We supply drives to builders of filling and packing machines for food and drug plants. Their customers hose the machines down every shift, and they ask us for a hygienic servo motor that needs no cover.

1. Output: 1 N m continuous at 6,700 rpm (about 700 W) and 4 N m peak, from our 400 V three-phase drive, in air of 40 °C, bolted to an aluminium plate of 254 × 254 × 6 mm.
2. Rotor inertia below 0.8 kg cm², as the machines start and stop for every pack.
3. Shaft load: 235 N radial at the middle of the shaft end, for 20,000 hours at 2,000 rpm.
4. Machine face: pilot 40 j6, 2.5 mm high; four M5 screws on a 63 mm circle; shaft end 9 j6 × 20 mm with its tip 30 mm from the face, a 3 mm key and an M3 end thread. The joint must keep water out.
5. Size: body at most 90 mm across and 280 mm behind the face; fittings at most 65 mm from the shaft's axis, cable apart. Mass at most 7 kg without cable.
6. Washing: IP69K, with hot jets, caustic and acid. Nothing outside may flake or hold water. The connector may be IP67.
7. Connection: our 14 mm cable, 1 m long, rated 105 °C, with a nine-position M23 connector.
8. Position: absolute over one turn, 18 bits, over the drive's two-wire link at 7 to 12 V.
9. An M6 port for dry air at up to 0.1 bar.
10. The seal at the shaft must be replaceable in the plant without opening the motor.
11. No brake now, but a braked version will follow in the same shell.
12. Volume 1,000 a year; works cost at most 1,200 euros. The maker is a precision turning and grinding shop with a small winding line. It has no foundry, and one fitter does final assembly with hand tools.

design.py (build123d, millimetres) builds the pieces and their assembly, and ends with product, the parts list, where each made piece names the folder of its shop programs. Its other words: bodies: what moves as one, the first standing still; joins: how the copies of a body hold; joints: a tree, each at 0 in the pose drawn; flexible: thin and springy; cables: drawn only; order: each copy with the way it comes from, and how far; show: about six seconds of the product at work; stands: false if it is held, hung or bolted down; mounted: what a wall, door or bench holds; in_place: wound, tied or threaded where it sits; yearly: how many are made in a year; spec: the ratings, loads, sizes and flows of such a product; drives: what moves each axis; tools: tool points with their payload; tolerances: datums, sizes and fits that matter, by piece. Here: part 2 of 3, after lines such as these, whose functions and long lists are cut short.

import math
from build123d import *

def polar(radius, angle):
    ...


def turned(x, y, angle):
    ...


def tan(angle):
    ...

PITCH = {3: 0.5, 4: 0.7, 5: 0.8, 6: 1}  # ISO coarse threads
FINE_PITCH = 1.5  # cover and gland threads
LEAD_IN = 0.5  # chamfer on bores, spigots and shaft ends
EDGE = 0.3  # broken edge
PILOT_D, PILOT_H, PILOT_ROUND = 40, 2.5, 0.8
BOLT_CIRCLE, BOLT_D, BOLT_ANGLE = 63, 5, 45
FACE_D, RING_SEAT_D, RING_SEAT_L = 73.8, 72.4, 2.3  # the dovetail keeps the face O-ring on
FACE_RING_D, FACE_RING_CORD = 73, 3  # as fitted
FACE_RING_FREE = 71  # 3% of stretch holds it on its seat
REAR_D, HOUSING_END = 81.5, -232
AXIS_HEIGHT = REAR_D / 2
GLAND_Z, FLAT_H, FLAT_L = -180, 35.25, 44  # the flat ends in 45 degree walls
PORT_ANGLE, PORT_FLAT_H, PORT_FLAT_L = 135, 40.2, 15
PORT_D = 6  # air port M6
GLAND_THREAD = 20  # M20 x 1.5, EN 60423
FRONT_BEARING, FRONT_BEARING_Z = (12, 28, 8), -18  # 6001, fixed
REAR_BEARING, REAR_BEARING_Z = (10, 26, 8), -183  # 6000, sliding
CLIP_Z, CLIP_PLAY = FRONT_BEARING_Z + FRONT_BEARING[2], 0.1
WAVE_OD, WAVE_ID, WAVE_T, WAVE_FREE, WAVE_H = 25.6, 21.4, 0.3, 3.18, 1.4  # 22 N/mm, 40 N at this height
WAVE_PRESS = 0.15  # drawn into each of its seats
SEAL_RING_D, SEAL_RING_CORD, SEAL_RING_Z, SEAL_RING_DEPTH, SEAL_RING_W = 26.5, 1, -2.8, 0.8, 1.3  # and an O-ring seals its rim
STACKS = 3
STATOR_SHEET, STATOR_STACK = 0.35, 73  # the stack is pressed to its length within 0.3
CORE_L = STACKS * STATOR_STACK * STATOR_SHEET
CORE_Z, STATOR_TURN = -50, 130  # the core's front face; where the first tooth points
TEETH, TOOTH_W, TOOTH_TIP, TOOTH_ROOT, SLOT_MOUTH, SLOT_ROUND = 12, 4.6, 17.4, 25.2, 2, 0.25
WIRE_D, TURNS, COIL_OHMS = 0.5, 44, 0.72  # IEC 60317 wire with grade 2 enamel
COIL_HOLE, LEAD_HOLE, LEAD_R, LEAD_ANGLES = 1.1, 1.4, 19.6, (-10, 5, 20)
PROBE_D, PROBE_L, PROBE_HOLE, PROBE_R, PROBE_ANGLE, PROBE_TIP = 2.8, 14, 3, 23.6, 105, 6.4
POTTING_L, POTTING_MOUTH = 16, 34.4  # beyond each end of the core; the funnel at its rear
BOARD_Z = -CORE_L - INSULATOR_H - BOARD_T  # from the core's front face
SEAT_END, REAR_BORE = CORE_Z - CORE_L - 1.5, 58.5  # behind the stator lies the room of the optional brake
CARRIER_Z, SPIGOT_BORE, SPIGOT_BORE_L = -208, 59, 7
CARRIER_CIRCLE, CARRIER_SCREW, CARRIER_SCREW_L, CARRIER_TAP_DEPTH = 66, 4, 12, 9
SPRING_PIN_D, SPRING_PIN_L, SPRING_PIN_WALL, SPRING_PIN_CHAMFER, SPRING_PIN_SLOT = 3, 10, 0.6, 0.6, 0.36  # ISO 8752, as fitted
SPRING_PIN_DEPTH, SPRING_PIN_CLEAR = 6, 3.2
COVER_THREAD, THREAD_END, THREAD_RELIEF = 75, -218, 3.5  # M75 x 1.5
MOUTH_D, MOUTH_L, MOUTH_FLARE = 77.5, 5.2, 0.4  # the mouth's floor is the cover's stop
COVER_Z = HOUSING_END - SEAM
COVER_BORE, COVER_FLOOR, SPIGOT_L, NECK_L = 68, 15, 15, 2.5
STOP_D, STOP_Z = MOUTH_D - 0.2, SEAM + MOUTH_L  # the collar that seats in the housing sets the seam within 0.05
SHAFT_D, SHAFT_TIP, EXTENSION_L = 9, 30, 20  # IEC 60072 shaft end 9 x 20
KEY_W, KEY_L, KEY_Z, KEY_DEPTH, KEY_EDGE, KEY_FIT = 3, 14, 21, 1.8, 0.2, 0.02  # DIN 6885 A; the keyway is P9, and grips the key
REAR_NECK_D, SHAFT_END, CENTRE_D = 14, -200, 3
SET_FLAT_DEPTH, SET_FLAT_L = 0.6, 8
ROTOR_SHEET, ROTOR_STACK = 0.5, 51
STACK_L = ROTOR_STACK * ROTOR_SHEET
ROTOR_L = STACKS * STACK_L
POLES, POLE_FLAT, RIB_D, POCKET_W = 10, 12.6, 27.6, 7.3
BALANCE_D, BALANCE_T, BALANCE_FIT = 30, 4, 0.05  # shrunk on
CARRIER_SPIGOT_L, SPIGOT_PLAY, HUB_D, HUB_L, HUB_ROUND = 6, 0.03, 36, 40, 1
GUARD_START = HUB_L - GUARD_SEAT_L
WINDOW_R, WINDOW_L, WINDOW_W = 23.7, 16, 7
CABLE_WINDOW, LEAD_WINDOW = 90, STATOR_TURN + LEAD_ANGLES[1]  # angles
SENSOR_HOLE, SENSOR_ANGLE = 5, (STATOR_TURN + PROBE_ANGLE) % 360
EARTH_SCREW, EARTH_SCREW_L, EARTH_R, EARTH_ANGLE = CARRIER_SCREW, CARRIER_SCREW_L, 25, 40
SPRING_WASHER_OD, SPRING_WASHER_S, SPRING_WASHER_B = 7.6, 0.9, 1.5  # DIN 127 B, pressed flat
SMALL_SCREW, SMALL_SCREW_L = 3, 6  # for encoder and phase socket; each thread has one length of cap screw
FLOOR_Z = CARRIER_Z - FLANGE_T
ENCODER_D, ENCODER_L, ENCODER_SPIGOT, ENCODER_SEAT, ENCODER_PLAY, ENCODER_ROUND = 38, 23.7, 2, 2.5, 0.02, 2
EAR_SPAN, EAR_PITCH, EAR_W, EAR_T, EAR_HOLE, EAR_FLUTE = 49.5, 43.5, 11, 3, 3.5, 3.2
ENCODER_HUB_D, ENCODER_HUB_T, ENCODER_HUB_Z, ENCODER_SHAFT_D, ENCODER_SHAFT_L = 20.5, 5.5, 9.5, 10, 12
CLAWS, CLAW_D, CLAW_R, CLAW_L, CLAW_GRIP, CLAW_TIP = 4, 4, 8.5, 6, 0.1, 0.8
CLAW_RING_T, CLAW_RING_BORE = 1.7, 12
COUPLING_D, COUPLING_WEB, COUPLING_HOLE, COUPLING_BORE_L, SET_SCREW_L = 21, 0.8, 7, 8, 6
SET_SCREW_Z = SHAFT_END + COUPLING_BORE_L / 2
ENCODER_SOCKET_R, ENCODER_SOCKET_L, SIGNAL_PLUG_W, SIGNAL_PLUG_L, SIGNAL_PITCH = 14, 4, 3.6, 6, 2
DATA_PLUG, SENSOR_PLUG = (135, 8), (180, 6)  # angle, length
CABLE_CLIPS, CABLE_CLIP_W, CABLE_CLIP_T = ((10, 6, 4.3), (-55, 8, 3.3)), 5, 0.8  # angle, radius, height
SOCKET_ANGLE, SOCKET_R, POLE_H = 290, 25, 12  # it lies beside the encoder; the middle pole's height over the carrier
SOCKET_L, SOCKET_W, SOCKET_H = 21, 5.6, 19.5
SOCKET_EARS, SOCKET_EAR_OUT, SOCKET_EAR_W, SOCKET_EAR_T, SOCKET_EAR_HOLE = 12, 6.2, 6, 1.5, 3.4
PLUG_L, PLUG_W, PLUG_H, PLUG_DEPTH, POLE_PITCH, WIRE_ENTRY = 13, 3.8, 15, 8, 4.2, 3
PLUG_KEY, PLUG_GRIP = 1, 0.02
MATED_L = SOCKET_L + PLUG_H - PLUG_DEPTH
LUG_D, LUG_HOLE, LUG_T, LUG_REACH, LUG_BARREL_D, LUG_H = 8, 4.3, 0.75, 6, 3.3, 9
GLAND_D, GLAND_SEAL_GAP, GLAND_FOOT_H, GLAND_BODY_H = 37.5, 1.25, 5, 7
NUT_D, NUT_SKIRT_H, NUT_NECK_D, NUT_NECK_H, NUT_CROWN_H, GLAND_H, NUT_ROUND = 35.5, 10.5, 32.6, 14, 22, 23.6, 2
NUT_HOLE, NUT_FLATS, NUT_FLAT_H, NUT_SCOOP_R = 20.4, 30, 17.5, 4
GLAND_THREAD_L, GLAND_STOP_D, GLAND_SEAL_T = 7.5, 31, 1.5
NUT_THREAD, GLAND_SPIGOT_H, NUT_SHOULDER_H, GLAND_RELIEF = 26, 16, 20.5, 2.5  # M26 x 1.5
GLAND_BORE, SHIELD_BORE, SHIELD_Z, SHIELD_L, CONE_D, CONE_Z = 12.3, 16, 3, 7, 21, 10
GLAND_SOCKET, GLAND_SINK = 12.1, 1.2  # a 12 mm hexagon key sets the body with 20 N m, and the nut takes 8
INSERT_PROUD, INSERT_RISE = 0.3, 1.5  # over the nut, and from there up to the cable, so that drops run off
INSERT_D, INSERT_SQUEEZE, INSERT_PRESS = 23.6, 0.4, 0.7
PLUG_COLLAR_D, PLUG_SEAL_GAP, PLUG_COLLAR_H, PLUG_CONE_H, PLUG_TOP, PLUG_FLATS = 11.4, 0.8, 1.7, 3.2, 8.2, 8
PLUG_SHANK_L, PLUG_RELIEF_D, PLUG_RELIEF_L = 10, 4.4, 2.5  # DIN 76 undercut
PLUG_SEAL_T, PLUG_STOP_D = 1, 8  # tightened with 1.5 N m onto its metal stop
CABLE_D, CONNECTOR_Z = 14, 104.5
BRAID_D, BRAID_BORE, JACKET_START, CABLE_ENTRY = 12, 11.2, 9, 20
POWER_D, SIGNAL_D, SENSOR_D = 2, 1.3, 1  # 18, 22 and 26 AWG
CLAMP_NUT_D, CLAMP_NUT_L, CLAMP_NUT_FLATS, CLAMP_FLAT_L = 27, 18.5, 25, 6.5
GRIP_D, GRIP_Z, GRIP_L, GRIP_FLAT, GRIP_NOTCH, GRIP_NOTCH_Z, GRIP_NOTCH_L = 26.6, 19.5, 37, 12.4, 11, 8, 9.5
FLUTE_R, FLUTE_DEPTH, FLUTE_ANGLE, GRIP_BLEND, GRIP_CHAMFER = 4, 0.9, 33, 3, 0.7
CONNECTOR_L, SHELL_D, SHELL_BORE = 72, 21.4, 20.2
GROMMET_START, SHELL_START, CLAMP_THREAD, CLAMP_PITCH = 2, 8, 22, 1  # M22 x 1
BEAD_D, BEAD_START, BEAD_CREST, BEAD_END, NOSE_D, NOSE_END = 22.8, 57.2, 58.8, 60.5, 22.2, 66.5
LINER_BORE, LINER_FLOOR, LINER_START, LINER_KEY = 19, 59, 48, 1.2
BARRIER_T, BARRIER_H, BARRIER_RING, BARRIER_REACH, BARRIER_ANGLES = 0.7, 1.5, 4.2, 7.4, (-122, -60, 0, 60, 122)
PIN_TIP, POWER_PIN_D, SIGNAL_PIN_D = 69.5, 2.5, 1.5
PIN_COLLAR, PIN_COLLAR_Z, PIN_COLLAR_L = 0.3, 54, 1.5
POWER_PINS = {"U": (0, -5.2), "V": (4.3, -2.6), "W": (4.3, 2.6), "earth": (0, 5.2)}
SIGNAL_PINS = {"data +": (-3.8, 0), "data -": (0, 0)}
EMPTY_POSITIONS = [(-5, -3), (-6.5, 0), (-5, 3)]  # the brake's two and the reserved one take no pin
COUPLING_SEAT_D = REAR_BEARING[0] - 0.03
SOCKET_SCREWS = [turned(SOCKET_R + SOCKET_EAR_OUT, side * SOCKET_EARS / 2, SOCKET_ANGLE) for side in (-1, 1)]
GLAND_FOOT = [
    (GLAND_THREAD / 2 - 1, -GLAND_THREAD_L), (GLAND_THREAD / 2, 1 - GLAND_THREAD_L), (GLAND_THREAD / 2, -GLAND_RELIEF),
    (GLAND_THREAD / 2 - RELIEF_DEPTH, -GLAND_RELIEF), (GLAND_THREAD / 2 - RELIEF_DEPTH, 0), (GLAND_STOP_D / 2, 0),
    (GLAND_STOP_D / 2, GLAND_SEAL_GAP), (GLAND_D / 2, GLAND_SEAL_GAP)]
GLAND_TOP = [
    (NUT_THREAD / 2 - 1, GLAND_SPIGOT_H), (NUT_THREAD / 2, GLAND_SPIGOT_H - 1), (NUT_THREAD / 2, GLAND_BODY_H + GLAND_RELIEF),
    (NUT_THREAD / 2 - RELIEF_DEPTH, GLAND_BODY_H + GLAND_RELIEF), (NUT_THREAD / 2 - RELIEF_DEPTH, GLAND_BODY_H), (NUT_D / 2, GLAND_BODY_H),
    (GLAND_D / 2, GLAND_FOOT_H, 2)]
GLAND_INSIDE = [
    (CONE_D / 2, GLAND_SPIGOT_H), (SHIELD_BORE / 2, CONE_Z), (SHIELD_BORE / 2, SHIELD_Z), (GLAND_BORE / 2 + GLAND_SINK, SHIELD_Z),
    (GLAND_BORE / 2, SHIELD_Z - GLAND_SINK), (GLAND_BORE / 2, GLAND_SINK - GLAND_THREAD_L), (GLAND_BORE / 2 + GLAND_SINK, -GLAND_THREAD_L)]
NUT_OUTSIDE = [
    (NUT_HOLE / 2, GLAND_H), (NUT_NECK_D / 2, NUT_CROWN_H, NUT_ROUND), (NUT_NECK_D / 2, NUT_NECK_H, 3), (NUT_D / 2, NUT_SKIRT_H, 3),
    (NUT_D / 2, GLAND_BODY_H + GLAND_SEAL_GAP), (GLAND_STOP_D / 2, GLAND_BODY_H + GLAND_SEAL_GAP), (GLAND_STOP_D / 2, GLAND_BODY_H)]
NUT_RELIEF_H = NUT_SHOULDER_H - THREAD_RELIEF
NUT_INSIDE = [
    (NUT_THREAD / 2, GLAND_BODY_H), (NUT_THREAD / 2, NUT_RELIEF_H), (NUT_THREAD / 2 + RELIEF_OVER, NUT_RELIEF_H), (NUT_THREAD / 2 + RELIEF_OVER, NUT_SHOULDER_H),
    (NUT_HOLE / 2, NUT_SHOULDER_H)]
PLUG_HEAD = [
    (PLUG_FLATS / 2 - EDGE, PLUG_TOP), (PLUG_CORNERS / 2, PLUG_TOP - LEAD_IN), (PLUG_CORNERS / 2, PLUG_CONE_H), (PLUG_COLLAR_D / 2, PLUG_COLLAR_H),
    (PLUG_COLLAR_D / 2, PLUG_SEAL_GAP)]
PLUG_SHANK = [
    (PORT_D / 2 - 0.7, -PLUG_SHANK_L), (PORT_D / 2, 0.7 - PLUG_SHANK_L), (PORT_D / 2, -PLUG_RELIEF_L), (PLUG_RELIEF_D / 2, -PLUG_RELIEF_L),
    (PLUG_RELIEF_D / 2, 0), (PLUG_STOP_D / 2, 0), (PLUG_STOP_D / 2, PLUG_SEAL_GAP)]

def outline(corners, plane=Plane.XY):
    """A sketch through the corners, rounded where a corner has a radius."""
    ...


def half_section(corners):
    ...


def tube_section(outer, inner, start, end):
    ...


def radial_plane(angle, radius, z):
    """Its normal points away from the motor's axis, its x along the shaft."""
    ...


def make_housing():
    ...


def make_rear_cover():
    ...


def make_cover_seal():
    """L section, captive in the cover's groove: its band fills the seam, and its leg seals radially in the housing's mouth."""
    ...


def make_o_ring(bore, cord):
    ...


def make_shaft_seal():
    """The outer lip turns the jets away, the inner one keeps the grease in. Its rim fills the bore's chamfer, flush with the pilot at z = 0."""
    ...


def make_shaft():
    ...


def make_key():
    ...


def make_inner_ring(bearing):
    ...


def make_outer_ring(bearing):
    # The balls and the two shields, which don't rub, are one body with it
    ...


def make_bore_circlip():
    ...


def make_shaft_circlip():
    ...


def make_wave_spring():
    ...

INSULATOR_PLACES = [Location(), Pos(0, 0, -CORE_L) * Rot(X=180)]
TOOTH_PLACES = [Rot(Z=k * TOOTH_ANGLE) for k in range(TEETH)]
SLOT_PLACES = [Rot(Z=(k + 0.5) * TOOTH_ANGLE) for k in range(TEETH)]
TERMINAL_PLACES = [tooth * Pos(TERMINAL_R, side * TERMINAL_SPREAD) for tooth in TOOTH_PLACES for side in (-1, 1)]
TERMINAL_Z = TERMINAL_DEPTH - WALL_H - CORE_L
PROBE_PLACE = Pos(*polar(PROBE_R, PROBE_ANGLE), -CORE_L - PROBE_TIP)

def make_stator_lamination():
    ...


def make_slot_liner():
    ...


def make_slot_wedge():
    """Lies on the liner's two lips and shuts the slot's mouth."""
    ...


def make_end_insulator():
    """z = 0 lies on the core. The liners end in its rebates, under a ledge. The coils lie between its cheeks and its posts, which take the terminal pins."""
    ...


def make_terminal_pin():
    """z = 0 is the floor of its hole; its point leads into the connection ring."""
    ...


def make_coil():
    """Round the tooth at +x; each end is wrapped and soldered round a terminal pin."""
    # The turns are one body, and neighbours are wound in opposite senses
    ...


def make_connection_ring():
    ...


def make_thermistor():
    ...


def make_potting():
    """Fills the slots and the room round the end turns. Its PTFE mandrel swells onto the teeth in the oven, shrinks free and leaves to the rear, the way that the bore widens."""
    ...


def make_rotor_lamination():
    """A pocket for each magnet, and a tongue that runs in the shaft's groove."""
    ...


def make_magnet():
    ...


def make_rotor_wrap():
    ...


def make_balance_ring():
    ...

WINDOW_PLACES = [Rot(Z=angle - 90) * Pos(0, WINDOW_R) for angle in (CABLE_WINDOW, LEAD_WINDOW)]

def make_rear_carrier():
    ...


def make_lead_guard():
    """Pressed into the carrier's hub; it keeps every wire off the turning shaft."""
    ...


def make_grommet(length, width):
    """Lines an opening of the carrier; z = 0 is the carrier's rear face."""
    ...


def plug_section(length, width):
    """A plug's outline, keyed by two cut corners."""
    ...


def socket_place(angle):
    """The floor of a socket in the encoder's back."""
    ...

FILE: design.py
def make_encoder_body():
    """z = 0 is the face of its ears."""
    spigot = (ENCODER_D - ENCODER_PLAY) / 2
    with BuildPart() as body:
        revolve(half_section([
            (ENCODER_SHAFT_D / 2 + 0.1, ENCODER_SPIGOT), (spigot, ENCODER_SPIGOT, EDGE), (spigot, -ENCODER_L, ENCODER_ROUND), (0, -ENCODER_L),
            (0, -ENCODER_SHAFT_L - 0.1), (ENCODER_SHAFT_D / 2 + 0.1, -ENCODER_SHAFT_L - 0.1)]), Axis.Z)
        with BuildSketch():
            RectangleRounded(EAR_SPAN, EAR_W, EAR_T)
            Circle(spigot - 1, mode=Mode.SUBTRACT)
            with GridLocations(EAR_PITCH, 0, 2, 1):
                Circle(EAR_HOLE / 2, mode=Mode.SUBTRACT)
        extrude(amount=-EAR_T)
        with BuildSketch(Plane.XY.offset(-EAR_T)):
            with GridLocations(EAR_PITCH, 0, 2, 1):
                Circle(EAR_FLUTE)
        extrude(amount=-ENCODER_L, mode=Mode.SUBTRACT)
        for angle, length in (DATA_PLUG, SENSOR_PLUG):
            extrude(socket_place(angle) * plug_section(length, SIGNAL_PLUG_W), ENCODER_SOCKET_L, dir=(0, 0, -1), mode=Mode.SUBTRACT)
        for angle, radius, height in CABLE_CLIPS:
            foot, top, tip = -ENCODER_L, -ENCODER_L - height, radius + CABLE_CLIP_W + 2
            hook = [(radius, foot), (radius, top), (tip, top), (tip, top + CABLE_CLIP_T), (radius + CABLE_CLIP_T, top + CABLE_CLIP_T), (radius + CABLE_CLIP_T, foot)]
            extrude(Rot(Z=angle) * half_section(hook), CABLE_CLIP_W / 2, both=True)
    return body.part


def make_encoder_hub():
    with BuildPart() as hub:
        with BuildSketch(Plane.XY.offset(ENCODER_HUB_Z)):
            Circle(ENCODER_HUB_D / 2)
            with PolarLocations(CLAW_R + CLAW_D / 2, CLAWS, 45):
                SlotCenterToCenter(CLAW_D, CLAW_D, mode=Mode.SUBTRACT)
        extrude(amount=-ENCODER_HUB_T)
        chamfer(hub.faces().sort_by(Axis.Z)[-1].edges(), LEAD_IN)
        with Locations((0, 0, -ENCODER_SHAFT_L)):
            Cylinder(ENCODER_SHAFT_D / 2, ENCODER_SHAFT_L + ENCODER_HUB_Z, align=(Align.CENTER, Align.CENTER, Align.MIN))
    return hub.part


def make_encoder_coupling():
    """The coupling's bush; z = 0 lies on the shaft's end, whose centre hole stays open for the rotor's guide."""
    with BuildPart() as coupling:
        revolve(half_section([
            (COUPLING_HOLE / 2, 0), (REAR_BEARING[0] / 2, 0), (REAR_BEARING[0] / 2, COUPLING_BORE_L - EDGE), (REAR_BEARING[0] / 2 + EDGE, COUPLING_BORE_L),
            (COUPLING_D / 2, COUPLING_BORE_L, LEAD_IN), (COUPLING_D / 2, -COUPLING_WEB), (COUPLING_HOLE / 2, -COUPLING_WEB)]), Axis.Z)
        with Locations(radial_plane(90, COUPLING_D / 2, SET_SCREW_Z - SHAFT_END)):
            Hole(SMALL_SCREW / 2, COUPLING_D / 2)
    return coupling.part


def make_coupling_claws():
    """Bonded to the bush. The rubber claws find the encoder's hub with their tips, grip it without play, and give to 0.1 of offset."""
    with BuildPart() as claws:
        revolve(tube_section(COUPLING_D, CLAW_RING_BORE, 0, -CLAW_RING_T), Axis.Z)
        with BuildSketch(Plane.XY.offset(-CLAW_RING_T)):
            with PolarLocations(CLAW_R + CLAW_D / 2, CLAWS, 45):
                SlotCenterToCenter(CLAW_D, CLAW_D + CLAW_GRIP)
            Circle(COUPLING_D / 2, mode=Mode.INTERSECT)
        extrude(amount=-CLAW_L)
        chamfer(claws.edges().group_by(Axis.Z)[0], CLAW_TIP)
    return claws.part


def make_signal_plug(length):
    with BuildPart() as plug:
        extrude(plug_section(length + PLUG_GRIP, SIGNAL_PLUG_W + PLUG_GRIP), SIGNAL_PLUG_L, dir=(0, 0, -1))
        with Locations((0, 0, -SIGNAL_PLUG_L)):
            with GridLocations(SIGNAL_PITCH, 0, 2, 1):
                Hole(SIGNAL_D / 2 + 0.05, WIRE_ENTRY)
    return plug.part


PLUG_PLANE = Plane(origin=(0, MATED_L / 2 - PLUG_H, -POLE_H), x_dir=(0, 0, 1), z_dir=(0, -1, 0))  # the floor of the phase socket


def make_phase_socket():
    """Its foot stands on the carrier at z = 0; the stator's leads enter at -y, the plug at +y."""
    with BuildPart() as socket:
        with BuildSketch():
            with Locations((0, (SOCKET_L - MATED_L) / 2)):
                RectangleRounded(SOCKET_W, SOCKET_L, LEAD_IN)
        extrude(amount=-SOCKET_H)
        with BuildSketch():
            with Locations((SOCKET_EAR_OUT / 2, 0)):
                RectangleRounded(SOCKET_EAR_OUT + SOCKET_EAR_W, SOCKET_EARS + SOCKET_EAR_W, SOCKET_EAR_W / 2)
            with Locations((SOCKET_EAR_OUT, -SOCKET_EARS / 2), (SOCKET_EAR_OUT, SOCKET_EARS / 2)):
                Circle(SOCKET_EAR_HOLE / 2, mode=Mode.SUBTRACT)
        extrude(amount=-SOCKET_EAR_T)
        extrude(PLUG_PLANE * plug_section(PLUG_L, PLUG_W), PLUG_DEPTH, dir=(0, 1, 0), mode=Mode.SUBTRACT)
        with Locations(PLUG_PLANE.offset(SOCKET_L - PLUG_DEPTH)):
            with GridLocations(POLE_PITCH, 0, 3, 1):
                Hole(POWER_D / 2 + 0.05, WIRE_ENTRY)
    return socket.part


def make_phase_plug():
    with BuildPart() as plug:
        extrude(plug_section(PLUG_L + PLUG_GRIP, PLUG_W + PLUG_GRIP), PLUG_H, dir=(0, 0, -1))
        with Locations((0, 0, -PLUG_H)):
            with GridLocations(POLE_PITCH, 0, 3, 1):
                Hole(POWER_D / 2 + 0.05, WIRE_ENTRY)
    return plug.part


def make_earth_lug():
    """A ring terminal with its barrel bent up."""
    with BuildPart() as lug:
        with BuildSketch():
            Circle(LUG_D / 2)
            Rectangle(LUG_REACH, LUG_BARREL_D - LUG_T, align=(Align.MIN, Align.CENTER))
            Circle(LUG_HOLE / 2, mode=Mode.SUBTRACT)
        extrude(amount=LUG_T)
        with Locations((LUG_REACH, 0, LUG_H)):
            Cylinder(LUG_BARREL_D / 2, LUG_H, align=(Align.CENTER, Align.CENTER, Align.MAX))
            Hole(POWER_D / 2, LUG_H - LUG_T)
    return lug.part


def make_spring_washer_washer():
    with BuildPart() as washer:
        Cylinder(SPRING_WASHER_OD / 2, SPRING_WASHER_S, align=(Align.CENTER, Align.CENTER, Align.MIN))
        Cylinder(SPRING_WASHER_OD / 2 - SPRING_WASHER_B, 3 * SPRING_WASHER_S, mode=Mode.SUBTRACT)
        with Locations(Location((SPRING_WASHER_OD / 2, 0, SPRING_WASHER_S / 2), (30, 0, 0))):  # the slanting split
            Box(SPRING_WASHER_OD / 2, 0.12 * SPRING_WASHER_B + 0.1, 4 * SPRING_WASHER_S, mode=Mode.SUBTRACT)
    return washer.part


def make_gland_body():
    with BuildPart() as body:
        revolve(half_section([*GLAND_FOOT, *GLAND_TOP[::-1], *GLAND_INSIDE]), Axis.Z)
        with BuildSketch(Plane.XY.offset(SHIELD_Z)):
            RegularPolygon(GLAND_SOCKET / 2, 6, major_radius=False)
        extrude(amount=-SHIELD_Z - GLAND_THREAD_L, mode=Mode.SUBTRACT)
    return body.part


def make_gland_nut():
    """Its six flats run out in scoops, so that no ledge holds water."""
    flat, scoop = NUT_FLATS / 2, NUT_SCOOP_R
    cutter = outline([(flat, GLAND_H + 1), (flat, NUT_FLAT_H - scoop, scoop), (flat + 2 * scoop, NUT_FLAT_H - scoop), (flat + 2 * scoop, GLAND_H + 1)], Plane.YZ)
    with BuildPart() as nut:
        revolve(half_section([*NUT_OUTSIDE, *NUT_INSIDE]), Axis.Z)
        for angle in range(0, 360, 60):
            extrude(Rot(Z=angle) * cutter, flat, both=True, mode=Mode.SUBTRACT)
    return nut.part


def make_gland_insert():
    """The nut drives its cone into the body's, which closes it on the cable."""
    bore, top = CABLE_D / 2 - INSERT_SQUEEZE / 2, GLAND_H + INSERT_PROUD
    with BuildPart() as insert:
        revolve(half_section([
            (bore, CONE_Z), (SHIELD_BORE / 2 + INSERT_SQUEEZE, CONE_Z), (CONE_D / 2 + INSERT_SQUEEZE, GLAND_SPIGOT_H), (INSERT_D / 2, GLAND_SPIGOT_H),
            (INSERT_D / 2, NUT_SHOULDER_H + INSERT_PRESS), (NUT_HOLE / 2, NUT_SHOULDER_H + INSERT_PRESS), (NUT_HOLE / 2, top),
            (bore, top + INSERT_RISE)]), Axis.Z)
    return insert.part


def make_gland_seal():
    with BuildPart() as seal:
        revolve(tube_section(GLAND_D, GLAND_STOP_D, 0, GLAND_SEAL_T), Axis.Z)
    return seal.part


def make_nut_seal():
    """Lies round the gland nut's metal stop, flush with its skirt."""
    with BuildPart() as seal:
        revolve(tube_section(NUT_D, GLAND_STOP_D, 0, GLAND_SEAL_T), Axis.Z)
    return seal.part


def make_shield_ring():
    """A sprung ring that bears on the braid inside and on the gland's bore outside."""
    outer, inner, wall = SHIELD_BORE / 2 + 0.1, BRAID_D / 2 - 0.1, 0.4
    with BuildPart() as ring:
        revolve(half_section([
            (outer, 0), (outer, SHIELD_L), (outer - wall, SHIELD_L), (outer - wall, SHIELD_L - 1), (inner, 2), (inner, 1), (inner + wall, 1),
            (inner + wall, 1.8), (outer - wall, SHIELD_L - 2), (outer - wall, 0)]), Axis.Z)
    return ring.part


def make_port_plug():
    with BuildPart() as plug:
        revolve(half_section([(0, PLUG_TOP), *PLUG_HEAD, *PLUG_SHANK[::-1], (0, -PLUG_SHANK_L)]), Axis.Z)
        with BuildSketch(Plane.XY.offset(PLUG_CONE_H)):
            Circle(PLUG_COLLAR_D / 2)
            RegularPolygon(PLUG_FLATS / 2, 6, major_radius=False, mode=Mode.SUBTRACT)
        extrude(amount=PLUG_TOP, mode=Mode.SUBTRACT)
    return plug.part


def make_port_seal():
    with BuildPart() as seal:
        revolve(tube_section(PLUG_COLLAR_D, PLUG_STOP_D, 0, PLUG_SEAL_T), Axis.Z)
    return seal.part


CABLE_TOP = CONNECTOR_Z + CABLE_ENTRY - FLAT_H  # from the gland's flat


def make_cable_jacket():
    with BuildPart() as jacket:
        revolve(tube_section(CABLE_D, BRAID_D, JACKET_START, CABLE_TOP), Axis.Z)
    return jacket.part


def make_cable_braid():
    with BuildPart() as braid:
        revolve(tube_section(BRAID_D, BRAID_BORE, SHIELD_Z, CABLE_TOP + 2), Axis.Z)
    return braid.part


def make_connector_shell():
    with BuildPart() as shell:
        revolve(half_section([
            (CABLE_D / 2, SHELL_START), (CLAMP_THREAD / 2, SHELL_START), (CLAMP_THREAD / 2, GRIP_Z), (SHELL_D / 2, GRIP_Z),
            (SHELL_D / 2, BEAD_START), (BEAD_D / 2, BEAD_START, LEAD_IN), (BEAD_D / 2, BEAD_CREST, 3), (NOSE_D / 2, BEAD_END, 3),
            (NOSE_D / 2, NOSE_END), (SHELL_D / 2, NOSE_END + EDGE), (SHELL_D / 2, CONNECTOR_L), (SHELL_BORE / 2, CONNECTOR_L),
            (SHELL_BORE / 2, LINER_START), (LINER_BORE / 2, LINER_START), (LINER_BORE / 2, CABLE_ENTRY + 2), (BRAID_D / 2, CABLE_ENTRY + 2),
            (BRAID_D / 2, CABLE_ENTRY), (CABLE_D / 2, CABLE_ENTRY)]), Axis.Z)
    return shell.part


def make_connector_nut():
    with BuildPart() as nut:
        revolve(half_section([
            (CABLE_D / 2, 0), (CLAMP_NUT_D / 2, 0, 1), (CLAMP_NUT_D / 2, CLAMP_NUT_L, EDGE), (CLAMP_THREAD / 2, CLAMP_NUT_L),
            (CLAMP_THREAD / 2, GROMMET_START), (CABLE_D / 2, GROMMET_START)]), Axis.Z)
        with GridLocations(0, CLAMP_NUT_FLATS + 2, 1, 2):
            Box(CLAMP_NUT_D, 2, 2 * CLAMP_FLAT_L, mode=Mode.SUBTRACT)
    return nut.part


def make_connector_grommet():
    with BuildPart() as grommet:
        revolve(tube_section(CLAMP_THREAD, CABLE_D - INSERT_SQUEEZE, GROMMET_START, SHELL_START), Axis.Z)
    return grommet.part


def make_connector_sleeve():
    with BuildPart() as sleeve:
        with BuildSketch() as section:
            Circle(GRIP_D / 2)
            with Locations((GRIP_FLAT, 0)):
                Rectangle(2, GRIP_D, align=(Align.MIN, Align.CENTER), mode=Mode.SUBTRACT)
            with Locations(*[polar(GRIP_D / 2 + FLUTE_R - FLUTE_DEPTH, side * FLUTE_ANGLE) for side in (-1, 1)]):
                Circle(FLUTE_R, mode=Mode.SUBTRACT)
            fillet(section.vertices().group_by(Axis.X)[0], GRIP_BLEND)
        extrude(amount=GRIP_L)
        chamfer(sleeve.edges().group_by(Axis.Z)[-1], GRIP_CHAMFER)
        Hole(SHELL_D / 2)
        with Locations((-GRIP_NOTCH, 0, GRIP_NOTCH_Z)):
            Box(GRIP_D, GRIP_D, GRIP_NOTCH_L, align=(Align.MAX, Align.CENTER, Align.MIN), mode=Mode.SUBTRACT)
    return sleeve.part


def make_connector_insert():
    with BuildPart() as insert:
        with BuildSketch(Plane.XY.offset(LINER_START)):
            Circle(SHELL_BORE / 2)
        extrude(amount=LINER_FLOOR - LINER_START)
        with BuildSketch(Plane.XY.offset(LINER_FLOOR)):  # barriers between the power pins
            Circle(BARRIER_RING / 2)
            for angle in BARRIER_ANGLES:
                Rectangle(BARRIER_REACH, BARRIER_T, rotation=angle, align=(Align.MIN, Align.CENTER))
            Circle(BARRIER_RING / 2 - BARRIER_T, mode=Mode.SUBTRACT)
        extrude(amount=BARRIER_H)
        for d, pins in ((POWER_PIN_D, POWER_PINS.values()), (SIGNAL_PIN_D, [*SIGNAL_PINS.values(), *EMPTY_POSITIONS])):
            with Locations(*[(x, y, PIN_COLLAR_Z) for x, y in pins]):
                Cylinder(d / 2, CONNECTOR_L, mode=Mode.SUBTRACT)
                Cylinder(d / 2 + PIN_COLLAR, PIN_COLLAR_L, mode=Mode.SUBTRACT)
        with BuildSketch(Plane.XY.offset(LINER_FLOOR)):
            Circle(SHELL_BORE / 2)
            Circle(LINER_BORE / 2, mode=Mode.SUBTRACT)
            with PolarLocations(LINER_BORE / 2 - 0.1, 3):  # keys
                Rectangle(LINER_KEY, 2 * LINER_KEY)
        extrude(amount=CONNECTOR_L - LINER_FLOOR)
    return insert.part


def make_pin(d):
    with BuildPart() as pin:
        revolve(half_section([(0, LINER_START), (d / 2, LINER_START), (d / 2, PIN_TIP, 0.4 * d), (0, PIN_TIP)]), Axis.Z)
        with Locations((0, 0, PIN_COLLAR_Z)):  # the collar latches it in the insert
            Cylinder(d / 2 + PIN_COLLAR, PIN_COLLAR_L)
    return pin.part


CAP_HEADS = {3: (5.5, 2.5), 4: (7, 3)}  # ISO 4762: head, key


def make_cap_screw(d, length):
    head, key = CAP_HEADS[d]
    with BuildPart() as screw:
        revolve(half_section([
            (0, d), (head / 2 - d / 10, d), (head / 2, 0.9 * d), (head / 2, 0), (d / 2, 0), (d / 2, 0.12 * d - length), (0.38 * d, -length), (0, -length)]), Axis.Z)
        with BuildSketch(Plane.XY.offset(d)):
            RegularPolygon(key / 2, 6, major_radius=False)
        extrude(amount=-0.55 * d, mode=Mode.SUBTRACT)
    return screw.part


def make_set_screw():
    d = SMALL_SCREW
    with BuildPart() as screw:
        revolve(half_section([(0, 0), (d / 2, 0), (d / 2, 0.12 * d - SET_SCREW_L), (0.38 * d, -SET_SCREW_L), (0, -SET_SCREW_L)]), Axis.Z)
        with BuildSketch():
            RegularPolygon(d / 4, 6, major_radius=False)
        extrude(amount=-d / 2, mode=Mode.SUBTRACT)
    return screw.part


def make_spring_pin_pin():
    with BuildPart() as pin:
        with Locations((0, 0, -SPRING_PIN_L / 2)):
            Cylinder(SPRING_PIN_D / 2, SPRING_PIN_L)
            chamfer(pin.edges().filter_by(GeomType.CIRCLE), SPRING_PIN_CHAMFER, 0.5 * SPRING_PIN_WALL)
            Cylinder(SPRING_PIN_D / 2 - SPRING_PIN_WALL, SPRING_PIN_L, mode=Mode.SUBTRACT)
        with Locations((0, -SPRING_PIN_D / 2, -SPRING_PIN_L / 2)):
            Box(SPRING_PIN_SLOT, SPRING_PIN_D, SPRING_PIN_L, mode=Mode.SUBTRACT)
    return pin.part


MOTOR = Location(Plane(origin=(0, 0, AXIS_HEIGHT), x_dir=(0, 1, 0), z_dir=(1, 0, 0)))
STATOR = MOTOR * Pos(0, 0, CORE_Z) * Rot(Z=STATOR_TURN)
FLOOR = MOTOR * Pos(0, 0, FLOOR_Z)  # the carrier's rear face
GLAND = Pos(GLAND_Z, 0, AXIS_HEIGHT + FLAT_H)
CONNECTOR = Pos(GLAND_Z, 0, AXIS_HEIGHT + CONNECTOR_Z)
PORT = MOTOR * Location(radial_plane(PORT_ANGLE, PORT_FLAT_H, GLAND_Z))
FLIP = Rot(X=180)
LUG = FLOOR * Pos(*polar(EARTH_R, EARTH_ANGLE)) * Rot(Z=EARTH_ANGLE - 90) * FLIP
SOCKET = FLOOR * Rot(Z=SOCKET_ANGLE) * Pos(SOCKET_R, 0)


def on_axis(z):
    return MOTOR * Pos(0, 0, z)


# Wiring. Each core: colour, diameter, place in the cable, place in the carrier's window.
CORES = {
    "U": ("brown", POWER_D, (0.3, -3.4), (-3.6, 22.2)), "V": ("black", POWER_D, (2.6, -1.2), (-1.2, 22.2)),
    "W": ("blue", POWER_D, (2.6, 1.2), (1.2, 22.2)), "earth": ("#9acd32", POWER_D, (0.3, 3.4), (3.6, 25.2)),
    "data +": ("blue", SIGNAL_D, (-2.9, -0.9), (-2, 25.2)), "data -": ("#b4c8f0", SIGNAL_D, (-2.2, 0.9), (0, 25.2))}
BEND = 3.4  # bend radius, in diameters
# Every wire is long enough to be threaded through the carrier in the open. It is drawn taut as the carrier goes home, and its spare length is laid round the encoder.
LOOP_R, CORE_LOOP, LEAD_LOOP = 31, (45, 5), (178, 216)  # angles of the corners
PHASES = {"U": POLE_H + POLE_PITCH, "V": POLE_H, "W": POLE_H - POLE_PITCH}  # heights over the carrier
EARTH_LOOP_H, SIGNAL_LOOP_H, SIGNAL_LOOP_STEP = 21, 30.5, 1.8
DATA_LOOP, SENSOR_LOOP = ((26, 25), (12, -25)), ((23, 295), (7, 300))  # radius, angle


def at(place, *point):
    return (place * Pos(*point)).position


def wire(colour, d, corners):
    """A wire along straight runs, bent to an arc at each corner."""
    ways = [(b - a).normalized() for a, b in zip(corners, corners[1:])]
    through = [(corners[0], ways[0])]
    for corner, before, after in zip(corners[1:], ways, ways[1:]):
        reach = max(BEND * d * tan(before.get_angle(after) / 2), d)
        through += [(corner - before * reach, before), (corner + after * reach, after)]
    through.append((corners[-1], ways[-1]))
    return {"d": d, "finish": f"{colour} plastic", "through": [["stator", [round(v, 2) for v in p], [round(v, 3) for v in w]] for p, w in through]}


def core(name, onward):
    """From its pin down the cable, out of the gland and through the carrier's window; onward is in the motor's frame."""
    colour, d, lay, window = CORES[name]
    pin = {**POWER_PINS, **SIGNAL_PINS}[name]
    return wire(colour, d, [
        at(CONNECTOR, *pin, LINER_START), at(CONNECTOR, *pin, LINER_START - 5), at(CONNECTOR, *lay, CABLE_ENTRY + 7),
        at(MOTOR, lay[1], window[1], GLAND_Z + lay[0]), at(MOTOR, *window, CARRIER_Z + CARRIER_SPIGOT_L + 4),
        *[at(MOTOR, *point) for point in onward]])

def into_phase_connector(name, angles, side):
    """Round the encoder into the socket (side -1) or the plug (side 1)."""
    run = [turned(SOCKET_R, side * (MATED_L / 2 + out), SOCKET_ANGLE) for out in (2 * POWER_D, -WIRE_ENTRY)]
    return [(*corner, FLOOR_Z - PHASES[name]) for corner in (*[polar(LOOP_R, angle) for angle in angles], *run)]


def phase_core(name):
    return core(name, [(*CORES[name][3], FLOOR_Z - PHASES[name]), *into_phase_connector(name, CORE_LOOP, 1)])


def earth_core():
    barrel, z = tuple(at(MOTOR.inverse() * LUG, LUG_REACH, 0, 0))[:2], FLOOR_Z - EARTH_LOOP_H
    return core("earth", [(*CORES["earth"][3], z), (*polar(LOOP_R, 55), z), (*barrel, z), (*barrel, FLOOR_Z - LUG_T)])


def into_plug(start, loop, angle, side):
    """From its opening in the carrier over the encoder's back into a signal plug."""
    x, y, z = at(socket_place(angle), side * SIGNAL_PITCH / 2, 0, WIRE_ENTRY - SIGNAL_PLUG_L)
    level = FLOOR_Z - SIGNAL_LOOP_H - SIGNAL_LOOP_STEP * (side < 0)
    return [*[(*corner, level) for corner in (start, *[polar(*place) for place in loop], (x, y))], (x, y, FLOOR_Z + z)]


def stator_lead(name, angle):
    """From the connection ring straight along the guard, and through its window."""
    pad, window = polar(LEAD_R, STATOR_TURN + angle), turned(CORES[name][3][1], CORES[name][3][0] - CORES["V"][3][0], LEAD_WINDOW)
    return wire(CORES[name][0], POWER_D, [at(MOTOR, *point) for point in (
        (*pad, CORE_Z + BOARD_Z), (*pad, CORE_Z - CORE_L - POTTING_L - 5), (*window, CARRIER_Z + CARRIER_SPIGOT_L + 5), (*window, FLOOR_Z - PHASES[name]),
        *into_phase_connector(name, LEAD_LOOP, -1))])


def sensor_lead(side):
    start = turned(PROBE_R, side * 0.6, SENSOR_ANGLE)
    return wire("red", SENSOR_D, [at(MOTOR, *point) for point in (
        (*start, CORE_Z - CORE_L - PROBE_TIP - PROBE_L), *into_plug(start, SENSOR_LOOP, SENSOR_PLUG[0], side))])


if __name__ == "__main__":
    stator_sheet, rotor_sheet, magnet, coil, liner = make_stator_lamination(), make_rotor_lamination(), make_magnet(), make_coil(), make_slot_liner()
    insulator, wedge, terminal, balance_ring = make_end_insulator(), make_slot_wedge(), make_terminal_pin(), make_balance_ring()
    carrier_screw, small_screw = make_cap_screw(CARRIER_SCREW, CARRIER_SCREW_L), make_cap_screw(SMALL_SCREW, SMALL_SCREW_L)
    window_grommet, power_pin, signal_pin = make_grommet(WINDOW_L, WINDOW_W), make_pin(POWER_PIN_D), make_pin(SIGNAL_PIN_D)
    assembly = Compound(children=[
        MOTOR * make_housing(),  # Housing-1
        on_axis(COVER_Z) * make_rear_cover(),  # Rear cover-1
        on_axis(COVER_Z) * make_cover_seal(),  # Cover seal-1
        on_axis(FACE_RING_CORD / 2 - RING_SEAT_L) * make_o_ring(FACE_RING_D, FACE_RING_CORD),  # Face O-ring-1
        on_axis(PILOT_H) * make_shaft_seal(),  # Shaft seal-1
        on_axis(PILOT_H + SEAL_RING_Z) * make_o_ring(SEAL_RING_D, SEAL_RING_CORD),  # Shaft seal O-ring-1
        MOTOR * make_shaft(),  # Shaft-1
        MOTOR * Location(radial_plane(90, SHAFT_D / 2 - KEY_DEPTH, KEY_Z)) * make_key(),  # Key-1
        on_axis(FRONT_BEARING_Z) * make_inner_ring(FRONT_BEARING),  # Front bearing inner ring-1
        on_axis(FRONT_BEARING_Z) * make_outer_ring(FRONT_BEARING),  # Front bearing outer ring-1
        on_axis(CLIP_Z) * make_bore_circlip(),  # Bore circlip-1
        on_axis(CLIP_Z) * make_shaft_circlip(),  # Shaft circlip-1
        on_axis(REAR_BEARING_Z) * make_inner_ring(REAR_BEARING),  # Rear bearing inner ring-1
        on_axis(REAR_BEARING_Z) * make_outer_ring(REAR_BEARING),  # Rear bearing outer ring-1
        on_axis(REAR_BEARING_Z - WAVE_H - WAVE_PRESS) * make_wave_spring(),  # Wave spring-1
        *[STATOR * Pos(0, 0, -(k + 1) * STATOR_SHEET) * stator_sheet for k in range(STACKS * STATOR_STACK)],  # Stator lamination
        *[STATOR * place * liner for place in SLOT_PLACES],  # Slot liner
        *[STATOR * place * insulator for place in INSULATOR_PLACES],  # End insulator
        *[STATOR * place * coil for place in TOOTH_PLACES],  # Stator coil
        *[STATOR * place * wedge for place in SLOT_PLACES],  # Slot wedge
        *[STATOR * Pos(0, 0, TERMINAL_Z) * place * terminal for place in TERMINAL_PLACES],  # Terminal pin
        STATOR * Pos(0, 0, BOARD_Z) * make_connection_ring(),  # Connection ring-1
        STATOR * PROBE_PLACE * make_thermistor(),  # Thermistor-1
        STATOR * make_potting(),  # Potting-1
        *[on_axis(CORE_Z - (k + 1) * ROTOR_SHEET) * rotor_sheet for k in range(STACKS * ROTOR_STACK)],  # Rotor lamination
        *[on_axis(CORE_Z - (row + 0.5) * STACK_L) * Rot(Z=k * 360 / POLES) * magnet for row in range(STACKS) for k in range(POLES)],  # Rotor magnet
        on_axis(CORE_Z) * make_rotor_wrap(),  # Rotor wrap-1
        *[on_axis(z) * balance_ring for z in (CORE_Z, CORE_Z - ROTOR_L - BALANCE_T)],  # Balance ring
        on_axis(CARRIER_Z) * make_rear_carrier(),  # Rear carrier-1
        on_axis(CARRIER_Z + GUARD_START) * make_lead_guard(),  # Lead guard-1
        *[FLOOR * place * window_grommet for place in WINDOW_PLACES],  # Window grommet
        FLOOR * Pos(*polar(PROBE_R, SENSOR_ANGLE)) * make_grommet(SENSOR_HOLE, SENSOR_HOLE),  # Sensor grommet-1
        on_axis(CARRIER_Z + SPRING_PIN_DEPTH) * Pos(CARRIER_CIRCLE / 2, 0) * make_spring_pin_pin(),  # Spring pin-1
        *[FLOOR * place * FLIP * carrier_screw for place in PolarLocations(CARRIER_CIRCLE / 2, 4, BOLT_ANGLE)],  # Carrier screw
        on_axis(SHAFT_END) * make_encoder_coupling(),  # Encoder coupling-1
        on_axis(SHAFT_END - COUPLING_WEB) * make_coupling_claws(),  # Coupling claws-1
        MOTOR * Location(radial_plane(90, COUPLING_SEAT_D / 2 - SET_FLAT_DEPTH + SET_SCREW_L, SET_SCREW_Z)) * make_set_screw(),  # Set screw-1
        FLOOR * make_encoder_body(),  # Encoder body-1
        FLOOR * make_encoder_hub(),  # Encoder hub-1
        *[FLOOR * Pos(side * EAR_PITCH / 2, 0, -EAR_T) * FLIP * small_screw for side in (-1, 1)],  # Encoder screw
        FLOOR * socket_place(DATA_PLUG[0]) * make_signal_plug(DATA_PLUG[1]),  # Data plug-1
        FLOOR * socket_place(SENSOR_PLUG[0]) * make_signal_plug(SENSOR_PLUG[1]),  # Sensor plug-1
        SOCKET * make_phase_socket(),  # Phase socket-1
        *[FLOOR * Pos(x, y, -SOCKET_EAR_T) * FLIP * small_screw for x, y in SOCKET_SCREWS],  # Socket screw
        SOCKET * Location(PLUG_PLANE) * make_phase_plug(),  # Phase plug-1
        LUG * make_earth_lug(),  # Earth lug-1
        LUG * Pos(0, 0, LUG_T) * make_spring_washer_washer(),  # Earth washer-1
        LUG * Pos(0, 0, LUG_T + SPRING_WASHER_S) * make_cap_screw(EARTH_SCREW, EARTH_SCREW_L),  # Earth screw-1
        GLAND * Pos(0, 0, (GLAND_SEAL_GAP - GLAND_SEAL_T) / 2) * make_gland_seal(),  # Gland seal-1
        GLAND * make_gland_body(),  # Gland body-1
        GLAND * Pos(0, 0, GLAND_BODY_H + (GLAND_SEAL_GAP - GLAND_SEAL_T) / 2) * make_nut_seal(),  # Nut seal-1
        GLAND * Pos(0, 0, SHIELD_Z) * make_shield_ring(),  # Shield ring-1
        GLAND * make_gland_insert(),  # Gland insert-1
        GLAND * make_gland_nut(),  # Gland nut-1
        GLAND * make_cable_jacket(),  # Cable jacket-1
        GLAND * make_cable_braid(),  # Cable braid-1
        CONNECTOR * make_connector_nut(),  # Connector nut-1
        CONNECTOR * make_connector_grommet(),  # Connector grommet-1
        CONNECTOR * make_connector_shell(),  # Connector shell-1
        CONNECTOR * Pos(0, 0, GRIP_Z) * make_connector_sleeve(),  # Connector sleeve-1
        CONNECTOR * make_connector_insert(),  # Connector insert-1
        *[CONNECTOR * Pos(*place) * power_pin for place in POWER_PINS.values()],  # Power pin
        *[CONNECTOR * Pos(*place) * signal_pin for place in SIGNAL_PINS.values()],  # Signal pin
        PORT * Pos(0, 0, (PLUG_SEAL_GAP - PLUG_SEAL_T) / 2) * make_port_seal(),  # Port seal-1
        PORT * make_port_plug(),  # Port plug-1
    ])


def copies(name, count):
    return [f"{name}-{k + 1}" for k in range(count)]


def thread(male, d, pitch, start, end):
    return {"male": male, "d": d, "pitch": pitch, "from": list(start), "to": list(end)}


def put(names, way, travel):
    return {"put": [names] if isinstance(names, str) else names, "from": list(way), "travel": travel}


FRONT, REAR, ABOVE = (1, 0, 0), (-1, 0, 0), (0, 0, 1)
PORT_WAY, PLUG_WAY = (0, *polar(1, PORT_ANGLE)), (0, *polar(1, SOCKET_ANGLE + 90))
STATOR_SHEETS, ROTOR_SHEETS = copies("Stator lamination", STACKS * STATOR_STACK), copies("Rotor lamination", STACKS * ROTOR_STACK)
COILS, LINERS, MAGNETS = copies("Stator coil", TEETH), copies("Slot liner", TEETH), copies("Rotor magnet", STACKS * POLES)
WEDGES, TERMINALS = copies("Slot wedge", TEETH), copies("Terminal pin", len(TERMINAL_PLACES))
CONNECTOR_PARTS = [
    "Connector nut-1", "Connector grommet-1", "Connector shell-1", "Connector sleeve-1", "Connector insert-1",
    *copies("Power pin", len(POWER_PINS)), *copies("Signal pin", len(SIGNAL_PINS))]
STAINLESS = {"material": "stainless steel 316", "finish": "stainless steel"}
BLUE = "#5a55dc rubber"
SHAFT_SEAL = "special PTFE rotary shaft lip seal 9.5 x 28.5 x 7, rim flared to 29.1, with its O-ring, food grade"
ENCODER = "absolute encoder, 18 bit single-turn, two-wire digital, 7 to 12 V, 38 mm, 115 C"
COUPLING = "elastic claw coupling for a 38 mm encoder, bore 10, rubber claws of 90 Shore A on a metal bush"
BEARING_KIND = "-2Z/C4, shielded, food-grade grease for 150 C"
CABLE = "continuous-flex servo cable 600 V, 105 C, 4 x 18 AWG and 2 pairs 22 AWG, shielded, 14 mm"
M23 = "M23 cable connector, 9 pins, 630 V, 30 A, IP67"

product = {
    "name": "Hygienic servo motor",
    "yearly": 1000,
    "pieces": {
        # The laser-marked hot-surface signs have no depth, and aren't drawn
        "Housing": {"folder": "housing", **STAINLESS, "threads": [
            thread(False, COVER_THREAD, FINE_PITCH, (0, 0, HOUSING_END + MOUTH_L), (0, 0, THREAD_END)),
            thread(False, GLAND_THREAD, FINE_PITCH, (0, FLAT_H, GLAND_Z), (0, REAR_BORE / 2 - 2, GLAND_Z)),
            thread(False, PORT_D, PITCH[PORT_D], (*polar(PORT_FLAT_H, PORT_ANGLE), GLAND_Z), (*polar(REAR_BORE / 2, PORT_ANGLE), GLAND_Z))]},
        "Rear cover": {"folder": "rear_cover", **STAINLESS, "threads": [thread(True, COVER_THREAD, FINE_PITCH, (0, 0, SPIGOT_L), (0, 0, STOP_Z + NECK_L))]},
        "Cover seal": {"folder": "cover_seal", "material": "silicone", "finish": BLUE},
        "Face O-ring": {"bought": f"ORING {FACE_RING_FREE}x{FACE_RING_CORD}", "material": "silicone", "finish": BLUE},
        "Shaft seal": {"bought": SHAFT_SEAL, "material": "PTFE", "finish": "#d8d8d8 plastic", "grams": 4, "flexible": True},
        "Shaft seal O-ring": {"bought": SHAFT_SEAL, "material": "rubber FKM", "finish": "black rubber", "grams": 0.1},
        "Shaft": {"folder": "shaft", **STAINLESS},
        "Key": {"bought": "parallel key DIN6885 A 3 x 3 x 14, stainless steel 316", **STAINLESS, "grams": 0.95},
        "Front bearing inner ring": {"bought": f"BEARING 6001{BEARING_KIND}"},
        "Front bearing outer ring": {"bought": f"BEARING 6001{BEARING_KIND}"},
        "Rear bearing inner ring": {"bought": f"BEARING 6000{BEARING_KIND}"},
        "Rear bearing outer ring": {"bought": f"BEARING 6000{BEARING_KIND}"},
        "Bore circlip": {"bought": "bore circlip DIN 472 28 x 1.2, groove 29.4 x 1.3", "material": "stainless spring steel 301", "finish": "bright steel", "grams": 1.8, "flexible": True},
        "Shaft circlip": {"bought": "shaft circlip DIN 471 12 x 1, groove 11.5 x 1.1", "material": "stainless spring steel 301", "finish": "bright steel", "grams": 0.5, "flexible": True},
        "Wave spring": {"bought": f"wave spring washer for bearing 6000, 25.6 x 21.4 x 0.3, {WAVE_FREE} free, 40 N", "material": "spring steel", "finish": "blackened steel", "grams": 0.4, "flexible": True},
        "Stator lamination": {"folder": "stator_lamination", "material": "electrical steel M270-35A", "finish": "steel"},
        "Slot liner": {"bought": "aramid paper slot liner 0.25 mm, class H", "material": "aramid paper", "finish": "#efe6c8 plastic", "grams": 0.5, "flexible": True},
        "Slot wedge": {"bought": "aramid board slot wedge 0.5 mm, class H", "material": "aramid paper", "finish": "#efe6c8 plastic", "grams": 0.2, "flexible": True},
        "Terminal pin": {"bought": "tinned terminal pin for coil formers, star-swaged, 0.8 x 8.4", "material": "phosphor bronze", "finish": "tin", "grams": 0.04},
        "End insulator": {"folder": "end_insulator", "material": "PPS-GF40", "finish": "#e6dcc0 plastic"},
        "Stator coil": {"bought": f"enamelled copper winding wire {WIRE_D} mm, grade 2, class H, {TURNS} turns", "material": "copper", "finish": "copper", "grams": 14.5},
        "Connection ring": {"folder": "connection_ring", "material": "FR4", "finish": "green plastic"},
        "Thermistor": {"bought": "PTC thermistor probe 150 C, epoxy coated, with leads", "material": "epoxy resin", "finish": "black plastic", "grams": 0.5},
        "Potting": {"bought": "two-part epoxy potting resin, mineral filled, class H", "material": "epoxy resin", "finish": "#9a6a30 plastic", "grams": 80},
        "Rotor lamination": {"folder": "rotor_lamination", "material": "electrical steel M400-50A", "finish": "steel"},
        "Rotor magnet": {"bought": "NdFeB N40UH (180 C) loaf magnet 7.2 x 2.6 x 25.4, nickel plated", "material": "NdFeB", "finish": "nickel", "grams": 3.4},
        "Rotor wrap": {"bought": "aramid banding tape 0.3 mm, resin cured", "material": "aramid tape", "finish": "#c8a23c plastic", "grams": 3},
        "Balance ring": {"folder": "balance_ring", "material": "brass C360", "finish": "brass"},
        "Rear carrier": {"folder": "rear_carrier", "material": "stainless steel 303", "finish": "stainless steel"},
        "Lead guard": {"folder": "lead_guard", "material": "aluminium 6061-T6", "finish": "aluminium"},
        "Window grommet": {"bought": f"oval silicone grommet for a {WINDOW_L} x {WINDOW_W} slot", "material": "silicone", "finish": "black rubber", "grams": 0.5},
        "Sensor grommet": {"bought": "silicone grommet for a 5 mm hole", "material": "silicone", "finish": "black rubber", "grams": 0.2},
        "Spring pin": {"bought": "slotted spring pin ISO 8752 3 x 10, heavy duty, 6.32 kN", "material": "spring steel", "finish": "oiled spring steel", "grams": 0.326, "flexible": True},
        "Carrier screw": {"bought": f"ISO4762 M{CARRIER_SCREW}x{CARRIER_SCREW_L}"},
        "Encoder coupling": {"bought": COUPLING, "material": "aluminium", "finish": "aluminium", "grams": 6, "threads": [
            thread(False, SMALL_SCREW, PITCH[SMALL_SCREW], (0, COUPLING_D / 2, SET_SCREW_Z - SHAFT_END), (0, REAR_BEARING[0] / 2, SET_SCREW_Z - SHAFT_END))]},
        "Coupling claws": {"bought": COUPLING, "material": "rubber FKM", "finish": "black rubber", "grams": 1.3},
        "Set screw": {"bought": f"ISO4026 M{SMALL_SCREW}x{SET_SCREW_L}"},
        "Encoder body": {"bought": ENCODER, "material": "aluminium", "finish": "#303236 plastic", "grams": 55},
        "Encoder hub": {"bought": ENCODER, "material": "stainless steel 303", "finish": "stainless steel", "grams": 15},
        "Encoder screw": {"bought": f"ISO4762 M{SMALL_SCREW}x{SMALL_SCREW_L}"},
        "Data plug": {"bought": "keyed crimp plug, 2 mm pitch, for the encoder's data socket, 2 A, 125 C", "material": "PA6-GF30", "finish": "white plastic", "grams": 0.3},
        "Sensor plug": {"bought": "keyed crimp plug, 2 mm pitch, for the encoder's sensor socket, 2 A, 125 C", "material": "PA6-GF30", "finish": "white plastic", "grams": 0.2},
        "Phase socket": {"bought": "keyed socket with a screw foot, 3 poles, 4.2 mm pitch, crimp contacts, 600 V, 9 A, 125 C", "material": "PA6-GF30 V0", "finish": "white plastic", "grams": 3},
        "Socket screw": {"bought": f"ISO4762 M{SMALL_SCREW}x{SMALL_SCREW_L}"},
        "Phase plug": {"bought": "keyed plug, 3 poles, 4.2 mm pitch, crimp contacts, 600 V, 9 A, 125 C", "material": "PA6-GF30 V0", "finish": "white plastic", "grams": 1.5},
        "Earth lug": {"bought": "crimp ring terminal M4, bent 90 degrees, 0.5-1.5 mm2", "material": "copper, tinned", "finish": "tin", "grams": 0.7},
        "Earth washer": {"bought": "spring lock washer M4, DIN 127 B, 4.1 x 7.6 x 0.9", "material": "zinc steel", "finish": "zinc steel", "grams": 0.186},
        "Earth screw": {"bought": f"ISO4762 M{EARTH_SCREW}x{EARTH_SCREW_L}"},
        "Gland seal": {"folder": "gland_seal", "material": "silicone", "finish": "#a8a8a8 rubber"},
        "Gland body": {"folder": "gland_body", **STAINLESS, "threads": [
            thread(True, GLAND_THREAD, FINE_PITCH, (0, 0, -GLAND_RELIEF), (0, 0, -GLAND_THREAD_L)),
            thread(True, NUT_THREAD, FINE_PITCH, (0, 0, GLAND_BODY_H + GLAND_RELIEF), (0, 0, GLAND_SPIGOT_H))]},
        "Nut seal": {"folder": "nut_seal", "material": "silicone", "finish": "#a8a8a8 rubber"},
        "Shield ring": {"bought": "EMC shield contact spring ring for an M20 gland", "material": "brass C260", "finish": "nickel", "grams": 1.3, "flexible": True},
        "Gland insert": {"folder": "gland_insert", "material": "rubber EPDM", "finish": "black rubber"},
        "Gland nut": {"folder": "gland_nut", **STAINLESS, "threads": [thread(False, NUT_THREAD, FINE_PITCH, (0, 0, GLAND_BODY_H), (0, 0, NUT_RELIEF_H))]},
        "Cable jacket": {"bought": CABLE, "material": "TPU", "finish": "#e66a0a plastic", "grams": 15},
        "Cable braid": {"bought": CABLE, "material": "copper, tinned", "finish": "tin", "grams": 7},
        "Connector nut": {"bought": M23, "material": "zinc", "finish": "#bdbdbd nickel", "grams": 35, "threads": [
            thread(False, CLAMP_THREAD, CLAMP_PITCH, (0, 0, CLAMP_NUT_L), (0, 0, SHELL_START - 2))]},
        "Connector grommet": {"bought": M23, "material": "rubber FKM", "finish": "black rubber", "grams": 2},
        "Connector shell": {"bought": M23, "material": "zinc", "finish": "#bdbdbd nickel", "grams": 45, "threads": [
            thread(True, CLAMP_THREAD, CLAMP_PITCH, (0, 0, SHELL_START), (0, 0, GRIP_Z))]},
        "Connector sleeve": {"bought": M23, "material": "PA6", "finish": "#535a50 plastic", "grams": 8},
        "Connector insert": {"bought": M23, "material": "PBT-GF30 V0", "finish": "#c01418 plastic", "grams": 5},
        "Power pin": {"bought": M23, "material": "brass C360", "finish": "gold", "grams": 0.9},
        "Signal pin": {"bought": M23, "material": "brass C360", "finish": "gold", "grams": 0.3},
        "Port seal": {"folder": "port_seal", "material": "silicone", "finish": BLUE},
        "Port plug": {"folder": "port_plug", **STAINLESS, "threads": [thread(True, PORT_D, PITCH[PORT_D], (0, 0, -PLUG_RELIEF_L), (0, 0, -PLUG_SHANK_L))]},
    },
    "bodies": {
        "stator": ["Housing-1"],
        "rotor": [
            "Shaft-1", "Key-1", "Front bearing inner ring-1", "Rear bearing inner ring-1", "Shaft circlip-1", *ROTOR_SHEETS, *MAGNETS, "Rotor wrap-1",
            *copies("Balance ring", 2), "Encoder coupling-1", "Coupling claws-1", "Set screw-1", "Encoder hub-1"]},
    # Screws, set screw and gland body go in with thread locker, the cover with food-grade anti-seize; neither is listed
    "joins": [
        # The sheets carry a bonding varnish, and are baked into stacks.
        *[[a, b, "glue"] for a, b in zip(STATOR_SHEETS, STATOR_SHEETS[1:])],
        *[[a, b, "glue"] for k, (a, b) in enumerate(zip(ROTOR_SHEETS, ROTOR_SHEETS[1:]), 1) if k % ROTOR_STACK],
        *[[sheet, "Housing-1", "press"] for sheet in STATOR_SHEETS[STATOR_STACK // 2::STATOR_STACK]],
        *[[sheet, "Shaft-1", "press"] for sheet in ROTOR_SHEETS[::ROTOR_STACK]],
        *[[pin, "End insulator-2", "press"] for pin in TERMINALS],
        *[[pin, name, "solder"] for k, pin in enumerate(TERMINALS) for name in (COILS[k // 2], "Connection ring-1")],
        *[["Potting-1", name, "glue"] for name in ("Housing-1", "End insulator-1", "End insulator-2", "Thermistor-1", "Connection ring-1", *COILS, *WEDGES)],
        # Each magnet is also bedded in epoxy on all the sheets of its pocket; only the cured wrap's bond is listed
        *[["Rotor wrap-1", name, "glue"] for name in MAGNETS],
        *[[name, "Shaft-1", "press"] for name in ("Balance ring-1", "Balance ring-2", "Front bearing inner ring-1", "Rear bearing inner ring-1", "Key-1")],
        ["Shaft seal-1", "Housing-1", "snap"], ["Spring pin-1", "Housing-1", "press"], ["Lead guard-1", "Rear carrier-1", "press"],
        ["Data plug-1", "Encoder body-1", "press"], ["Sensor plug-1", "Encoder body-1", "press"], ["Phase plug-1", "Phase socket-1", "press"],
        # The claws and the shield ring grip by their own spring, and the claws slide as the shaft warms
        ["Encoder hub-1", "Coupling claws-1", "press"], ["Shield ring-1", "Gland body-1", "press"],
        ["Gland insert-1", "Cable jacket-1", "clamp"], ["Connector grommet-1", "Cable jacket-1", "clamp"]],
    "joints": [{"name": "shaft", "type": "hinge", "on": "stator", "moves": "rotor", "at": [FRONT_BEARING_Z, 0, AXIS_HEIGHT], "axis": [1, 0, 0]}],
    # Warm, four coils a phase give 0.75 N m an ampere, and 305 V between the leads at 6,700 rpm.
    # At 1 N m and that speed it loses 76 W: copper 27, iron 30, magnets 3, seal lips 12, bearings 3, encoder 1.
    # On its mounting plate in air of 40 C, the shell then reaches 125 C at the stator, 94 C at the gland and 92 C at the carrier.
    "drives": [{"joint": "shaft", "by": ["Stator coil-1", "Rotor magnet-1"], "rated": 1, "peak": 4, "speed": 6700 * 6, "brake": False}],
    "tools": [{"on": "Shaft-1", "at": [SHAFT_TIP - EXTENSION_L / 2, 0, AXIS_HEIGHT], "payload_kg": 24}],
    # The drive stands in a cabinet; it holds the fuses, the current limit, the stop circuit and the safe torque-off. All ends at the M23 connector.
    # Motor rail: 400 V three-phase from the drive, 1.4 A rated, 5.4 A peak; pins A, B, C, 18 AWG, to the phase plug, then by leads of class H to the connection ring.
    # Encoder rail: 7 to 12 V, 0.15 A from the drive, on the data pair; pins E, H, 22 AWG, to the encoder's data socket.
    # Thermistor: fed and read by the encoder, through its sensor socket; the drive trips on it. The encoder also stores the rotor's zero.
    # There is no brake: positions F, G and L are empty. The cable's spare pair is cut back and sleeved at both ends, and not drawn
    # Earth: 18 AWG to a screw of its own in the carrier. The braid meets the housing through the shield ring.
    # The cores lie straight and without fillers; in the cable they are stranded, and the data pair is twisted
    "cables": [
        *[phase_core(name) for name in PHASES], earth_core(),
        *[core(name, into_plug(CORES[name][3], DATA_LOOP, DATA_PLUG[0], side)) for name, side in zip(SIGNAL_PINS, (-1, 1))],
        *[stator_lead(name, angle) for name, angle in zip(PHASES, LEAD_ANGLES)], sensor_lead(-1), sensor_lead(1)],
